Hi, labs that use our disposable 100 mL reagent reservoir keep it cold in a tray of ice, and they're fed up with wet benches and reservoirs that float and tilt. I'd like us to sell a reusable bench chiller for it. You freeze it overnight at -20 °C, stand it on the bench, drop the reservoir in either way round and pipette with 8 or 12 channels. 100 mL poured at 22 °C should get below 5 °C, and the cold should last an hour and a half. Think 10,000 a year, at no more than €4 each to make.

Freezer drawers are tight, so keep it within 170 x 100 x 50 mm and 250 g ready to use, and let one stack on another without sliding. Tips push on the reservoir's floor with up to 10 N. The empty chiller mustn't tip with 10 N on its edge. It sees -20 to +40 °C, soapy water, 70% ethanol and dilute bleach, never an autoclave, and should still be sound after 500 freezes. We mould plastics: injection, blow moulding and thermoforming, with the usual welding and assembly benches and a toolroom. Suppliers nearby do machining, castings, sheet metal, rubber and foam.

The reservoir is fixed. Heights are from its lowest point. Outside it is 110 x 49 mm at 30 mm up, with 5 mm corners, and 33 mm tall. Going down, the ends lean in 8° and the sides 11°. The floor is a 10° V with a rounded ridge under its middle, 5 mm wide and 2.5 mm deep. Each long side has two patches of volume marks, 0.8 mm proud and 17 mm long, centred 25 mm one way from the middle (reaching down to 20 mm) and 18.5 mm the other way (down to 28 mm); they repeat after half a turn. Four stacking lugs, 4 mm long, hang from the brim 40 mm either side of the middle, from 30 mm out, down to 28 mm.

The designer's answer:

### How much cold it has to carry

Cooling 100 mL from 22 to 4 °C takes 100 × 4.18 × 18 = 7.5 kJ. I estimate that the room adds 5 W; over 90 minutes that is 27 kJ. The store must therefore take about 34.5 kJ, inside 250 g.

| Store | Sized at the brief's limits | Result |
|---|---|---|
| Solid aluminium cradle | 250 g × 0.90 J/gK × 24 K = 5.4 kJ | Too little even to cool the reagent |
| Sealed ice slab under the reservoir | 149 mL over 166 × 96 mm is 9.4 mm deep; with foot, walls and basin about 43 mm tall | Fits, but takes the whole footprint and leaves the reservoir's sides uncooled |
| Sealed ice under and around the reservoir | 120 g × 334 J/g = 40 kJ in a 43 mm tall shell | Chosen |

Plain water melts at 0 °C, which suits reagents that must stay liquid. A brine that melts at -10 °C could freeze them. So, at first, could basin walls fresh from the freezer at -20 °C; a wait before pouring has to be worked out. Water is also the cheapest filling, which serves the €4 aim. A bacteriostatic agent keeps it from fouling.

### Room for the ice to grow

The chamber holds about 149 mL. A 120 mL charge fills 81% of it and grows to 131 mL, so 29 mL of air shrinks to 18 mL. In a rigid shell the pressure would be 1.01 × 29/18.2 × 273/293 = 1.5 bar absolute, or 0.5 bar above the room. The walls flex, so I take 0.4 bar as the working load.

A 130 mL charge would leave the ice only 7 mL of air and give about 1.5 bar above the room by the same sum. The extra cold isn't worth that.

### A basin that fits one reservoir

The basin copies the reservoir's lean: 8° at the ends, 11° at the sides, with a 10° V floor and a trough 5 mm wide and 2.5 mm deep. Its mouth is 112 × 50 mm, which leaves about 1 mm at each end and 0.6 mm at each side. The walls guide the reservoir, and the floor centres and stops it. The basin is 29.5 mm deep, so the reservoir stands 3.5 mm proud and can be gripped.

The volume marks stand out 0.8 mm, more than the side play, so each long wall has two reliefs 1 mm deep. Four notches in the rim's outer edge, 7 mm long and 3 mm deep, clear the lugs. Both sets repeat after half a turn.

The outer skirt leans the other way, 10° at the ends and 12° at the sides. The chamber is thus a wedge: 1.3 mm wide at the ends and 2.5 mm at the sides (1.5 mm behind the reliefs) at its top, but about 8 and 11 mm at 20 mm above the bench. The ice lies where the room is, and the mould's core pulls straight out.

### Keeping the bottom off the bench

On 0.4 bar, the bottom carries 0.04 × 129.7 × 72.3 = 375 N. A flat 2 mm PP plate clamped only at its edge would bulge by about 0.027 × 0.04 × 72⁴/(1300 × 2³) = 2.8 mm by the small-deflection formula. Stretching reduces that, but only 1 mm is free under the fill plug.

Two keels under the trough therefore tie the plate's middle to the basin. Each is 44 mm long and 1.6 mm thick. If they take half the load, their stress is 188/(2 × 44 × 1.6) = 1.3 MPa. The plate then spans 36 mm a side and bulges about 0.2 mm by the same formula. They leave the centre free for the fill port.

### A seam that stays shut

A gasket with screws would need a clamped joint about 400 mm long that stays tight through 500 freezes, plus bought parts and assembly time. A weld needs neither, which the cost aim favours.

I use an ultrasonic shear joint. The base's tongue is 2.0 mm wide where it enters a 1.5 mm groove, so it melts 0.25 mm on each face over about 2 mm of depth. If the two mouldings differ by 0.3% in shrinkage, the seam shifts by 136 × 0.003/2 = 0.2 mm a side. A joint on one face would have almost nothing left. Here, one face gains what the other loses.

Above the tongue, 0.7 mm stays free for flash. The base stops on the groove's inner wall. The horn presses on the foot and on the panel under the sockets, so all weld faces lie within 5 mm of it, which suits PP because it damps the vibration.

### Standing, lifting and stacking

The base stands on its rim, 136 × 79 mm. The flange is 150 × 90 mm, one solid 2.5 mm layer, 4.5 mm above the bench so that fingers get under its edge. On the long side the tipping force is 2.0 N × 39.5/5.5 = 14 N.

A 3 mm deep recess in the base takes the rim of the chiller below, with 0.4 mm of play a side.

### Pieces and processes

Blow moulding would make the double wall in one shot, but can't hold an even wall in the narrow trough or form the 1.3 mm gap at the rim. Thermoforming stretches the sheet about 2.15 times over the basin, so a 2 mm average needs 4.3 mm sheet, and the trough comes out thinnest. Injection moulding holds the walls and weld sizes, and 10,000 a year pays for simple moulds without slides.

| Piece | Material | Process | What it asks of the shape |
|---|---|---|---|
| Body | PP copolymer | Injection moulding, parted under the flange | 2 mm walls; everything opens straight up or down; gate on the flange's edge |
| Base | Same PP | Injection moulding, parted at the plate's lower edge | Unbroken tongue with 1° draft; gate below the weld |
| Fill plug | Same PP | Injection moulding, parted at the head's shoulder | Cored shank; gate on the head's rim |
| Coolant | Water with bacteriostatic agent, 120 mL | Mixed and dosed | A port 8 mm wide |

The copolymer stays tough in the freezer and resists the cleaning agents. One material for all three pieces lets them fuse. Only the coolant's additive is bought in besides resin.

### Welding dry, then filling

1. Lay the body upside down in a nest that backs the flange and trough.
2. Weld the base on; seam and keels fuse in one stroke while the port vents the shell.
3. Prove the shell with air through the port.
4. Dose 120 mL. The water stops nearly 3 mm below the port, so the weld faces stay dry.
5. Weld the plug in. The keels on both sides of the port back it.
6. Leak-test each unit under vacuum.

### Check against the brief

| Target | Verdict |
|---|---|
| 170 × 100 × 50 mm | Met: 150 × 90 × 43 mm |
| 250 g | Met: 204 g filled |
| Frozen overnight; below 5 °C, cold for 90 minutes | To be tested; 40 kJ of melting against 34.5 kJ needed, but the heat's path through walls and air gap has to be worked out first |
| Reservoir fits either way round; 8 or 12 channels | Not shown yet: reliefs and notches repeat after half a turn and the rim stays 3.5 mm below the brim, clear of the tips, but the trough narrows to 1.5 mm with no play for the ridge; its profile and the marks' hand must be checked on the reservoir's drawing, and the trough widened to clear the ridge |
| 10 N from the tips | Met: with a full reservoir under 12 N; between the keels, a 5 × 2 mm strip of trough sees 12 × 16/4/(5 × 2²/6) = 14 MPa against a yield of about 25 MPa |
| 10 N on the edge without tipping | Met: 14 N |
| Stacks without sliding | Met: 3 mm deep recess |
| -20 to +40 °C, cleaning agents | Met by the PP copolymer |
| 500 freezes | Open: trough and keels must be strengthened (see below), then to be tested, with a burst test at 1.2 bar |
| 10,000 a year | Met: one single-cavity mould a piece; even 2 minutes a shot takes 333 h |
| €4 | Open: not costed yet for resin, moulding, assembly and tools; water, one resin, three slide-free mouldings and no fasteners serve it |

Weak spots:

- The ice reaches only about 28 mm above the bench, so the top of a full reservoir is its warmest part. The 5 °C must be proved there.
- At 1.2 bar I estimate local stresses of 25 MPa in the trough over the port and 27 MPa at the keels' outer ends, at or just over PP's yield of about 25 MPa. The weld's root is also a notch. Before release, the trough needs a thicker wall over the port and the keels' ends a root radius above 0.5 mm, and fatigue has to be worked out.
- The rim is solid behind the notches and may sink slightly.
- An autoclave would burst the softened shell. A moulded warning is needed and isn't in the model yet.

design.py (build123d, millimetres) builds the pieces and their assembly, and ends with product, the parts list, where each made piece names the folder of its shop programs. Its other words: joins: how the copies of a body hold; order: each copy with the way it comes from, and how far; carries: the load of its use; yearly: how many are made in a year; spec: the ratings, loads, sizes and flows of such a product; fills: oil, gas, sand, potting or vacuum in a vessel, not drawn.

FILE: design.py
"""Chiller for a 100 mL reagent reservoir: a double-walled PP shell, welded shut round a charge of water."""
from math import radians, tan

from build123d import *


LENGTH, WIDTH, HEIGHT, CORNER = 150, 90, 43, 13
FLANGE_TOP, FLANGE_T = 7, 2.5
WALL, RIM_T, DRAFT, FIT_DRAFT = 2, 2.5, 2, 1
FIT_SLOPE = tan(radians(FIT_DRAFT))
RIM_BLEND, ROOT_BLEND, FLOOR_BLEND, EDGE_BLEND = 0.8, 1.5, 1, 0.5

# Skirt and basin: size at the rim, lean of the ends and of the sides, corner radius below and above
RIM_L, RIM_W, SKIRT_LEAN, SKIRT_R = 121, 61, (10, 12), (10, 9)
MOUTH_L, MOUTH_W, BASIN_LEAN, BASIN_R = 112, 50, (-8, -11), (3.5, 5)
FLOOR_Z, FLOOR_SLOPE = 16, 10  # at the trough's edge
TROUGH_W, TROUGH_FLAT, TROUGH_Z, TROUGH_BLEND = 5, 1.5, 13.5, 1.2  # the trough's length takes twelve tips at pitch 9 and the reservoir's walls
BASIN_DEPTH = HEIGHT - TROUGH_Z

# Notches in the rim and reliefs in the basin repeat after half a turn: the reservoir fits either way round
NOTCH_X, NOTCH_L, NOTCH_IN, NOTCH_H = 40, 7, 2, 3
RELIEFS, RELIEF_IN = ((-25, 22, 11), (18.5, 20, 3)), 1  # middle, length, height
POCKET_LEAN, POCKET_R = (-6, -11), (0.6, 0.6)

# Ultrasonic shear welds. Each tongue is wider than its groove and fuses on both faces, so unequal shrinkage can't starve it
SHEAR, TONGUE_H, LEAD, TRAP = 0.25, 2.3, 0.4, 0.7  # overlap a face, depth of entry, lead-in, room for the flash
GROOVE_IN, GROOVE_WALL = 1.6, 1.4  # the seam's groove: its inner and its outer wall
GROOVE_W, GROOVE_H = WALL - 2 * SHEAR, TONGUE_H + TRAP
FOOT, FOOT_SLOPE = 0.5, 8  # under the base's tongue: it takes the horn and thickens the plate toward the weld
SEAM = FOOT + WALL

# The base's raised panel takes the rim of a stacked chiller
CEILING, STACK_PLAY, STEP_BLEND = 3.5, 0.4, 1
PANEL_TOP = CEILING + WALL

# Two keels under the trough are welded into sockets on the panel: they tie it against the ice and back the plug's weld
KEEL_L, KEEL_T, KEEL_X, SOCKET_WALL = 44, 1.6, 30, 1.3
KEEL_Z = PANEL_TOP + TRAP

# Fill port, plug and coolant
PORT_D, PORT_TRAP, HEAD_D, HEAD_T, COLLAR_D, PLUG_WALL = 8, 1.2, 13, 1.5, 14, 1.5
PORT_Z = PANEL_TOP - GROOVE_H  # the collar points outward, so it stays dry while the shell is filled upside down
COOLANT_ML = 120  # 81% of the chamber; the rest is room for the ice
GRAMS = 204  # filled


def tapered(size, lean, radii, low, high, grow):
    """A rounded block with leaning sides, sized at the rim's level and larger all round by grow."""
    with BuildPart() as block:
        for z, radius in zip((low, high), radii):
            length, width = (s + 2 * (grow + (HEIGHT - z) * tan(radians(a))) for s, a in zip(size, lean))
            with BuildSketch(Plane.XY.offset(z)):
                RectangleRounded(length, width, radius + grow)
        loft(ruled=True)
    return block.part


def skirt(high, grow):
    return tapered((RIM_L, RIM_W), SKIRT_LEAN, SKIRT_R, FLANGE_TOP, high, grow)


def outline(z, *steps):
    """The chamber's outline at the flange, larger all round by a step, at height z; two steps give the ring between them."""
    length, width = (s + 2 * ((HEIGHT - FLANGE_TOP) * tan(radians(a)) - WALL) for s, a in zip((RIM_L, RIM_W), SKIRT_LEAN))
    with BuildSketch(Plane.XY.offset(z)) as shape:
        for step, mode in zip(steps, (Mode.ADD, Mode.SUBTRACT)):
            RectangleRounded(length + 2 * step, width + 2 * step, SKIRT_R[0] - WALL + step, mode=mode)
    return shape.sketch


def keels(z, grow):
    """The outlines of both keels at height z, larger all round by grow."""
    with BuildSketch(Plane.XY.offset(z)) as shape, GridLocations(2 * KEEL_X, 0, 2, 1):
        SlotOverall(KEEL_L + 2 * grow, KEEL_T + 2 * grow)
    return shape.sketch


def basin(grow):
    """The room for the reservoir, with its V floor and trough."""
    rise = (MOUTH_W - TROUGH_W / 2) * tan(radians(FLOOR_SLOPE))
    with BuildPart() as room:
        add(tapered((MOUTH_L, MOUTH_W), BASIN_LEAN, BASIN_R, TROUGH_Z - 2 * WALL, HEIGHT + WALL, grow))
        with BuildSketch(Plane.YZ) as section:
            Polygon((0, TROUGH_Z), (TROUGH_FLAT / 2, TROUGH_Z), (TROUGH_W / 2, FLOOR_Z),
                    (MOUTH_W, FLOOR_Z + rise), (MOUTH_W, 2 * HEIGHT), (0, 2 * HEIGHT), align=None)
            mirror(about=Plane.YZ)
            offset(amount=grow, kind=Kind.INTERSECTION)
            fillet([v for v in section.vertices() if TROUGH_FLAT / 4 < abs(v.X) < TROUGH_W], TROUGH_BLEND)
        extrude(amount=LENGTH, both=True, mode=Mode.INTERSECT)
        fillet(room.edges(Select.NEW), FLOOR_BLEND)
    return room.part


def pockets(grow, notch_in):
    """The four notches in the rim's outer edge and the four reliefs in the basin's sides."""
    def pocket(length, depth, height):
        return tapered((length, 2 * depth + 4 * WALL), POCKET_LEAN, POCKET_R, HEIGHT - height - grow, HEIGHT + WALL, grow)

    side = [Pos(x, RIM_W / 2 + 2 * WALL) * pocket(NOTCH_L, notch_in, NOTCH_H) for x in (-NOTCH_X, NOTCH_X)]
    side += [Pos(x, MOUTH_W / 2 - 2 * WALL) * pocket(length, RELIEF_IN, height) for x, length, height in RELIEFS]
    return [Rot(Z=turn) * cut for turn in (0, 180) for cut in side]


def make_body():
    with BuildPart() as chamber:  # the coolant's room follows the outside at one wall and stops below the notches
        add(skirt(HEIGHT - RIM_T, -WALL))
        extrude(outline(FLANGE_TOP, 0), SEAM - FLANGE_TOP, taper=-FIT_DRAFT)
        add(basin(WALL), mode=Mode.SUBTRACT)
        add(pockets(WALL, RIM_W - MOUTH_W), mode=Mode.SUBTRACT)
        fillet(chamber.edges().group_by(Axis.Z)[-1], EDGE_BLEND)
    with BuildPart() as body:
        with BuildSketch(Plane.XY.offset(FLANGE_TOP - FLANGE_T)):
            RectangleRounded(LENGTH, WIDTH, CORNER)
        extrude(amount=FLANGE_T, taper=DRAFT)
        add(skirt(HEIGHT, 0))
        flange = body.faces().filter_by(Plane.XY).sort_by(Axis.Z)[1]
        fillet(flange.outer_wire().edges(), EDGE_BLEND)
        fillet(flange.inner_wires()[0].edges(), ROOT_BLEND)
        add(basin(0), mode=Mode.SUBTRACT)
        fillet(body.faces().sort_by(Axis.Z)[-1].edges(), RIM_BLEND)
        add(pockets(0, NOTCH_IN), mode=Mode.SUBTRACT)
        fillet(body.edges(Select.NEW), EDGE_BLEND)
        # The seam's groove, in a ring under the flange
        extrude(outline(FLANGE_TOP - FLANGE_T, GROOVE_IN + GROOVE_W + GROOVE_WALL), SEAM + FLANGE_T - FLANGE_TOP, taper=DRAFT)
        fillet(body.edges(Select.LAST).group_by(Axis.Z)[-1], EDGE_BLEND)
        extrude(outline(SEAM, GROOVE_IN + GROOVE_W, GROOVE_IN), GROOVE_H, taper=FIT_DRAFT, mode=Mode.SUBTRACT)
        chamfer(body.edges(Select.LAST).group_by(Axis.Z)[0], LEAD)
        add(chamber.part, mode=Mode.SUBTRACT)
        # The keels
        extrude(keels(KEEL_Z, 0), TROUGH_Z - WALL / 2 - KEEL_Z, taper=-FIT_DRAFT)
        tip, root = body.edges(Select.LAST).group_by(Axis.Z)[0], body.edges(Select.NEW)
        fillet(root, EDGE_BLEND)
        chamfer(tip, LEAD)
    return body.part


def make_base():
    def recess(grow):
        """The room for the rim of the chiller below, larger all round by grow."""
        with BuildPart() as block:
            with BuildSketch(Plane.XY.offset(CEILING + grow)):
                RectangleRounded(RIM_L + 2 * (STACK_PLAY + grow), RIM_W + 2 * (STACK_PLAY + grow), SKIRT_R[1] + grow)
            extrude(amount=FOOT - CEILING, taper=-SKIRT_LEAN[1])
            fillet(block.edges().group_by(Axis.Z)[-1], EDGE_BLEND + grow / 2)
        return block.part

    spread = SHEAR + WALL * FIT_SLOPE
    rim = (GROOVE_IN + GROOVE_W + spread, GROOVE_IN - spread)
    with BuildPart() as base:
        extrude(outline(FOOT, *rim), WALL + TONGUE_H, taper=FIT_DRAFT)  # the tongue
        chamfer(base.edges().group_by(Axis.Z)[-1], LEAD)
        extrude(outline(FOOT, GROOVE_IN), WALL)
        extrude(outline(FOOT, rim[0]), -FOOT, taper=DRAFT)  # the foot
        extrude(outline(0, GROOVE_IN), FOOT, taper=90 - FOOT_SLOPE, mode=Mode.SUBTRACT)
        add(recess(WALL))
        fillet(base.edges(Select.LAST).group_by(Axis.Z)[0], EDGE_BLEND)
        add(recess(0), mode=Mode.SUBTRACT)
        fillet(base.edges(Select.LAST).group_by(Axis.Z)[0], STEP_BLEND)
        extrude(keels(PANEL_TOP, SOCKET_WALL), GROOVE_H, taper=FIT_DRAFT)  # the sockets
        fillet(base.edges(Select.LAST).group_by(Axis.Z)[0], EDGE_BLEND)
        extrude(keels(PANEL_TOP, -SHEAR), GROOVE_H, taper=-FIT_DRAFT, mode=Mode.SUBTRACT)
        chamfer(base.edges(Select.LAST).group_by(Axis.Z)[-1], LEAD)
        with BuildSketch(Plane.XY.offset(CEILING)):  # the port's collar
            Circle(COLLAR_D / 2)
        extrude(amount=PORT_Z - CEILING, taper=DRAFT)
        fillet(base.edges(Select.LAST).sort_by(Axis.Z)[-1], EDGE_BLEND)
        for radius, depth in ((PORT_D / 2, GROOVE_H), (PORT_D / 2 + PORT_TRAP, TRAP)):
            with BuildSketch(Plane.XY.offset(PORT_Z)):
                Circle(radius)
            extrude(amount=depth, taper=FIT_DRAFT, mode=Mode.SUBTRACT)
    return base.part


def make_fill_plug():
    shank, core = PORT_D / 2 + SHEAR, PORT_D / 2 - PLUG_WALL
    with BuildPart() as plug:
        with BuildSketch(Plane.XZ) as section:
            Polygon((0, -HEAD_T), (HEAD_D / 2 - HEAD_T * FIT_SLOPE, -HEAD_T), (HEAD_D / 2, 0), (shank, 0), (shank - GROOVE_H * FIT_SLOPE, GROOVE_H),
                    (core, GROOVE_H), (core - GROOVE_H * FIT_SLOPE, 0), (0, 0), align=None)
            chamfer(section.vertices().group_by(Axis.Y)[-1].sort_by(Axis.X)[-1], LEAD)
            fillet(section.vertices().group_by(Axis.Y)[1].sort_by(Axis.X)[1], RIM_BLEND)
        revolve(axis=Axis.Z)
    return plug.part


if __name__ == "__main__":
    assembly = Compound(children=[
        Location() * make_body(),  # Body-1
        Location() * make_base(),  # Base-1
        Location((0, 0, PORT_Z)) * make_fill_plug(),  # Fill plug-1
    ])

BLUE = {"material": "PP", "finish": "#0a48a8 plastic"}  # a cold-tough PP copolymer
GRIP, WEIGHT = [0, -WIDTH / 2, FLANGE_TOP - FLANGE_T / 2], round(GRAMS * 0.00981, 1)
product = {
    "name": "Reagent reservoir chiller, 100 mL",
    "yearly": 10000,
    "pieces": {
        "Body": {"folder": "body", **BLUE},
        "Base": {"folder": "base", **BLUE},
        "Fill plug": {"folder": "fill_plug", **BLUE},
    },
    # Ultrasonic; the pieces stand as moulded, so they share the overlap that the weld melts away
    "joins": [["Base-1", "Body-1", "weld"], ["Fill plug-1", "Base-1", "weld"]],
    "order": [  # the body lies upside down in a nest that backs flange and trough, and the horn drives the others in from above
        {"put": ["Body-1"]},
        {"put": ["Base-1"], "from": [0, 0, -1], "travel": 15},  # welded dry and vented by the port, then proved with air
        {"put": ["Fill plug-1"], "from": [0, 0, -1], "travel": 15},  # after the filling; every sealed unit is then leak-tested under vacuum
    ],
    # Water with a bacteriostatic agent, ice in use, sealed between body and base; the open basin is empty
    "fills": [{"in": "Body-1", "of": "water", "litres": COOLANT_ML / 1000}],
    "carries": [{"on": ["Body-1"], "newtons": 12}],  # a full reservoir and the push of the tips
    "spec": {
        "size": [LENGTH, WIDTH, HEIGHT],
        "grams": GRAMS,
        "wetted": ["Body-1", "Base-1", "Fill plug-1"],  # by coolant and washing; the reagent touches only the reservoir
        "meets": ["water", "ethanol", "bleach"],
        "range_c": [-20, 40],
        "celsius": [-20, 40],
        "loads": [{"in": copy, "bar": 0.4} for copy in ("Body-1", "Base-1", "Fill plug-1")],  # the ice squeezes the chamber's air
        "acts": [  # no mate is drawn; the ends of the curves and the frost's breakaway are estimates
            {"act": "lift", "mate": "bench", "grip": "Body-1", "at": GRIP, "by": ["weight"],
             "curve": [[0, 0], [1, WEIGHT], [50, WEIGHT]], "source": "worked"},
            {"act": "reservoir in", "mate": "100 mL reagent reservoir", "at": [0, 0, HEIGHT], "hold": "Base-1", "by": ["the empty reservoir's weight"],
             "curve": [[0, -0.1], [BASIN_DEPTH - 0.5, -0.1], [BASIN_DEPTH, 2]], "source": "worked"},
            {"act": "reservoir out", "mate": "100 mL reagent reservoir", "at": [0, 0, HEIGHT], "hold": "Body-1", "by": ["ice", "the full reservoir's weight"],
             "curve": [[0, 0], [0.5, 3], [1, 1.1], [BASIN_DEPTH + 5, 1.1]], "source": "worked"},
            {"act": "stack", "mate": "second chiller", "grip": "Body-1", "at": GRIP, "by": ["weight"],
             "curve": [[0, -WEIGHT], [CEILING - FOOT - 0.5, -WEIGHT], [CEILING - FOOT, 0]], "source": "worked"},
        ],
    },
}
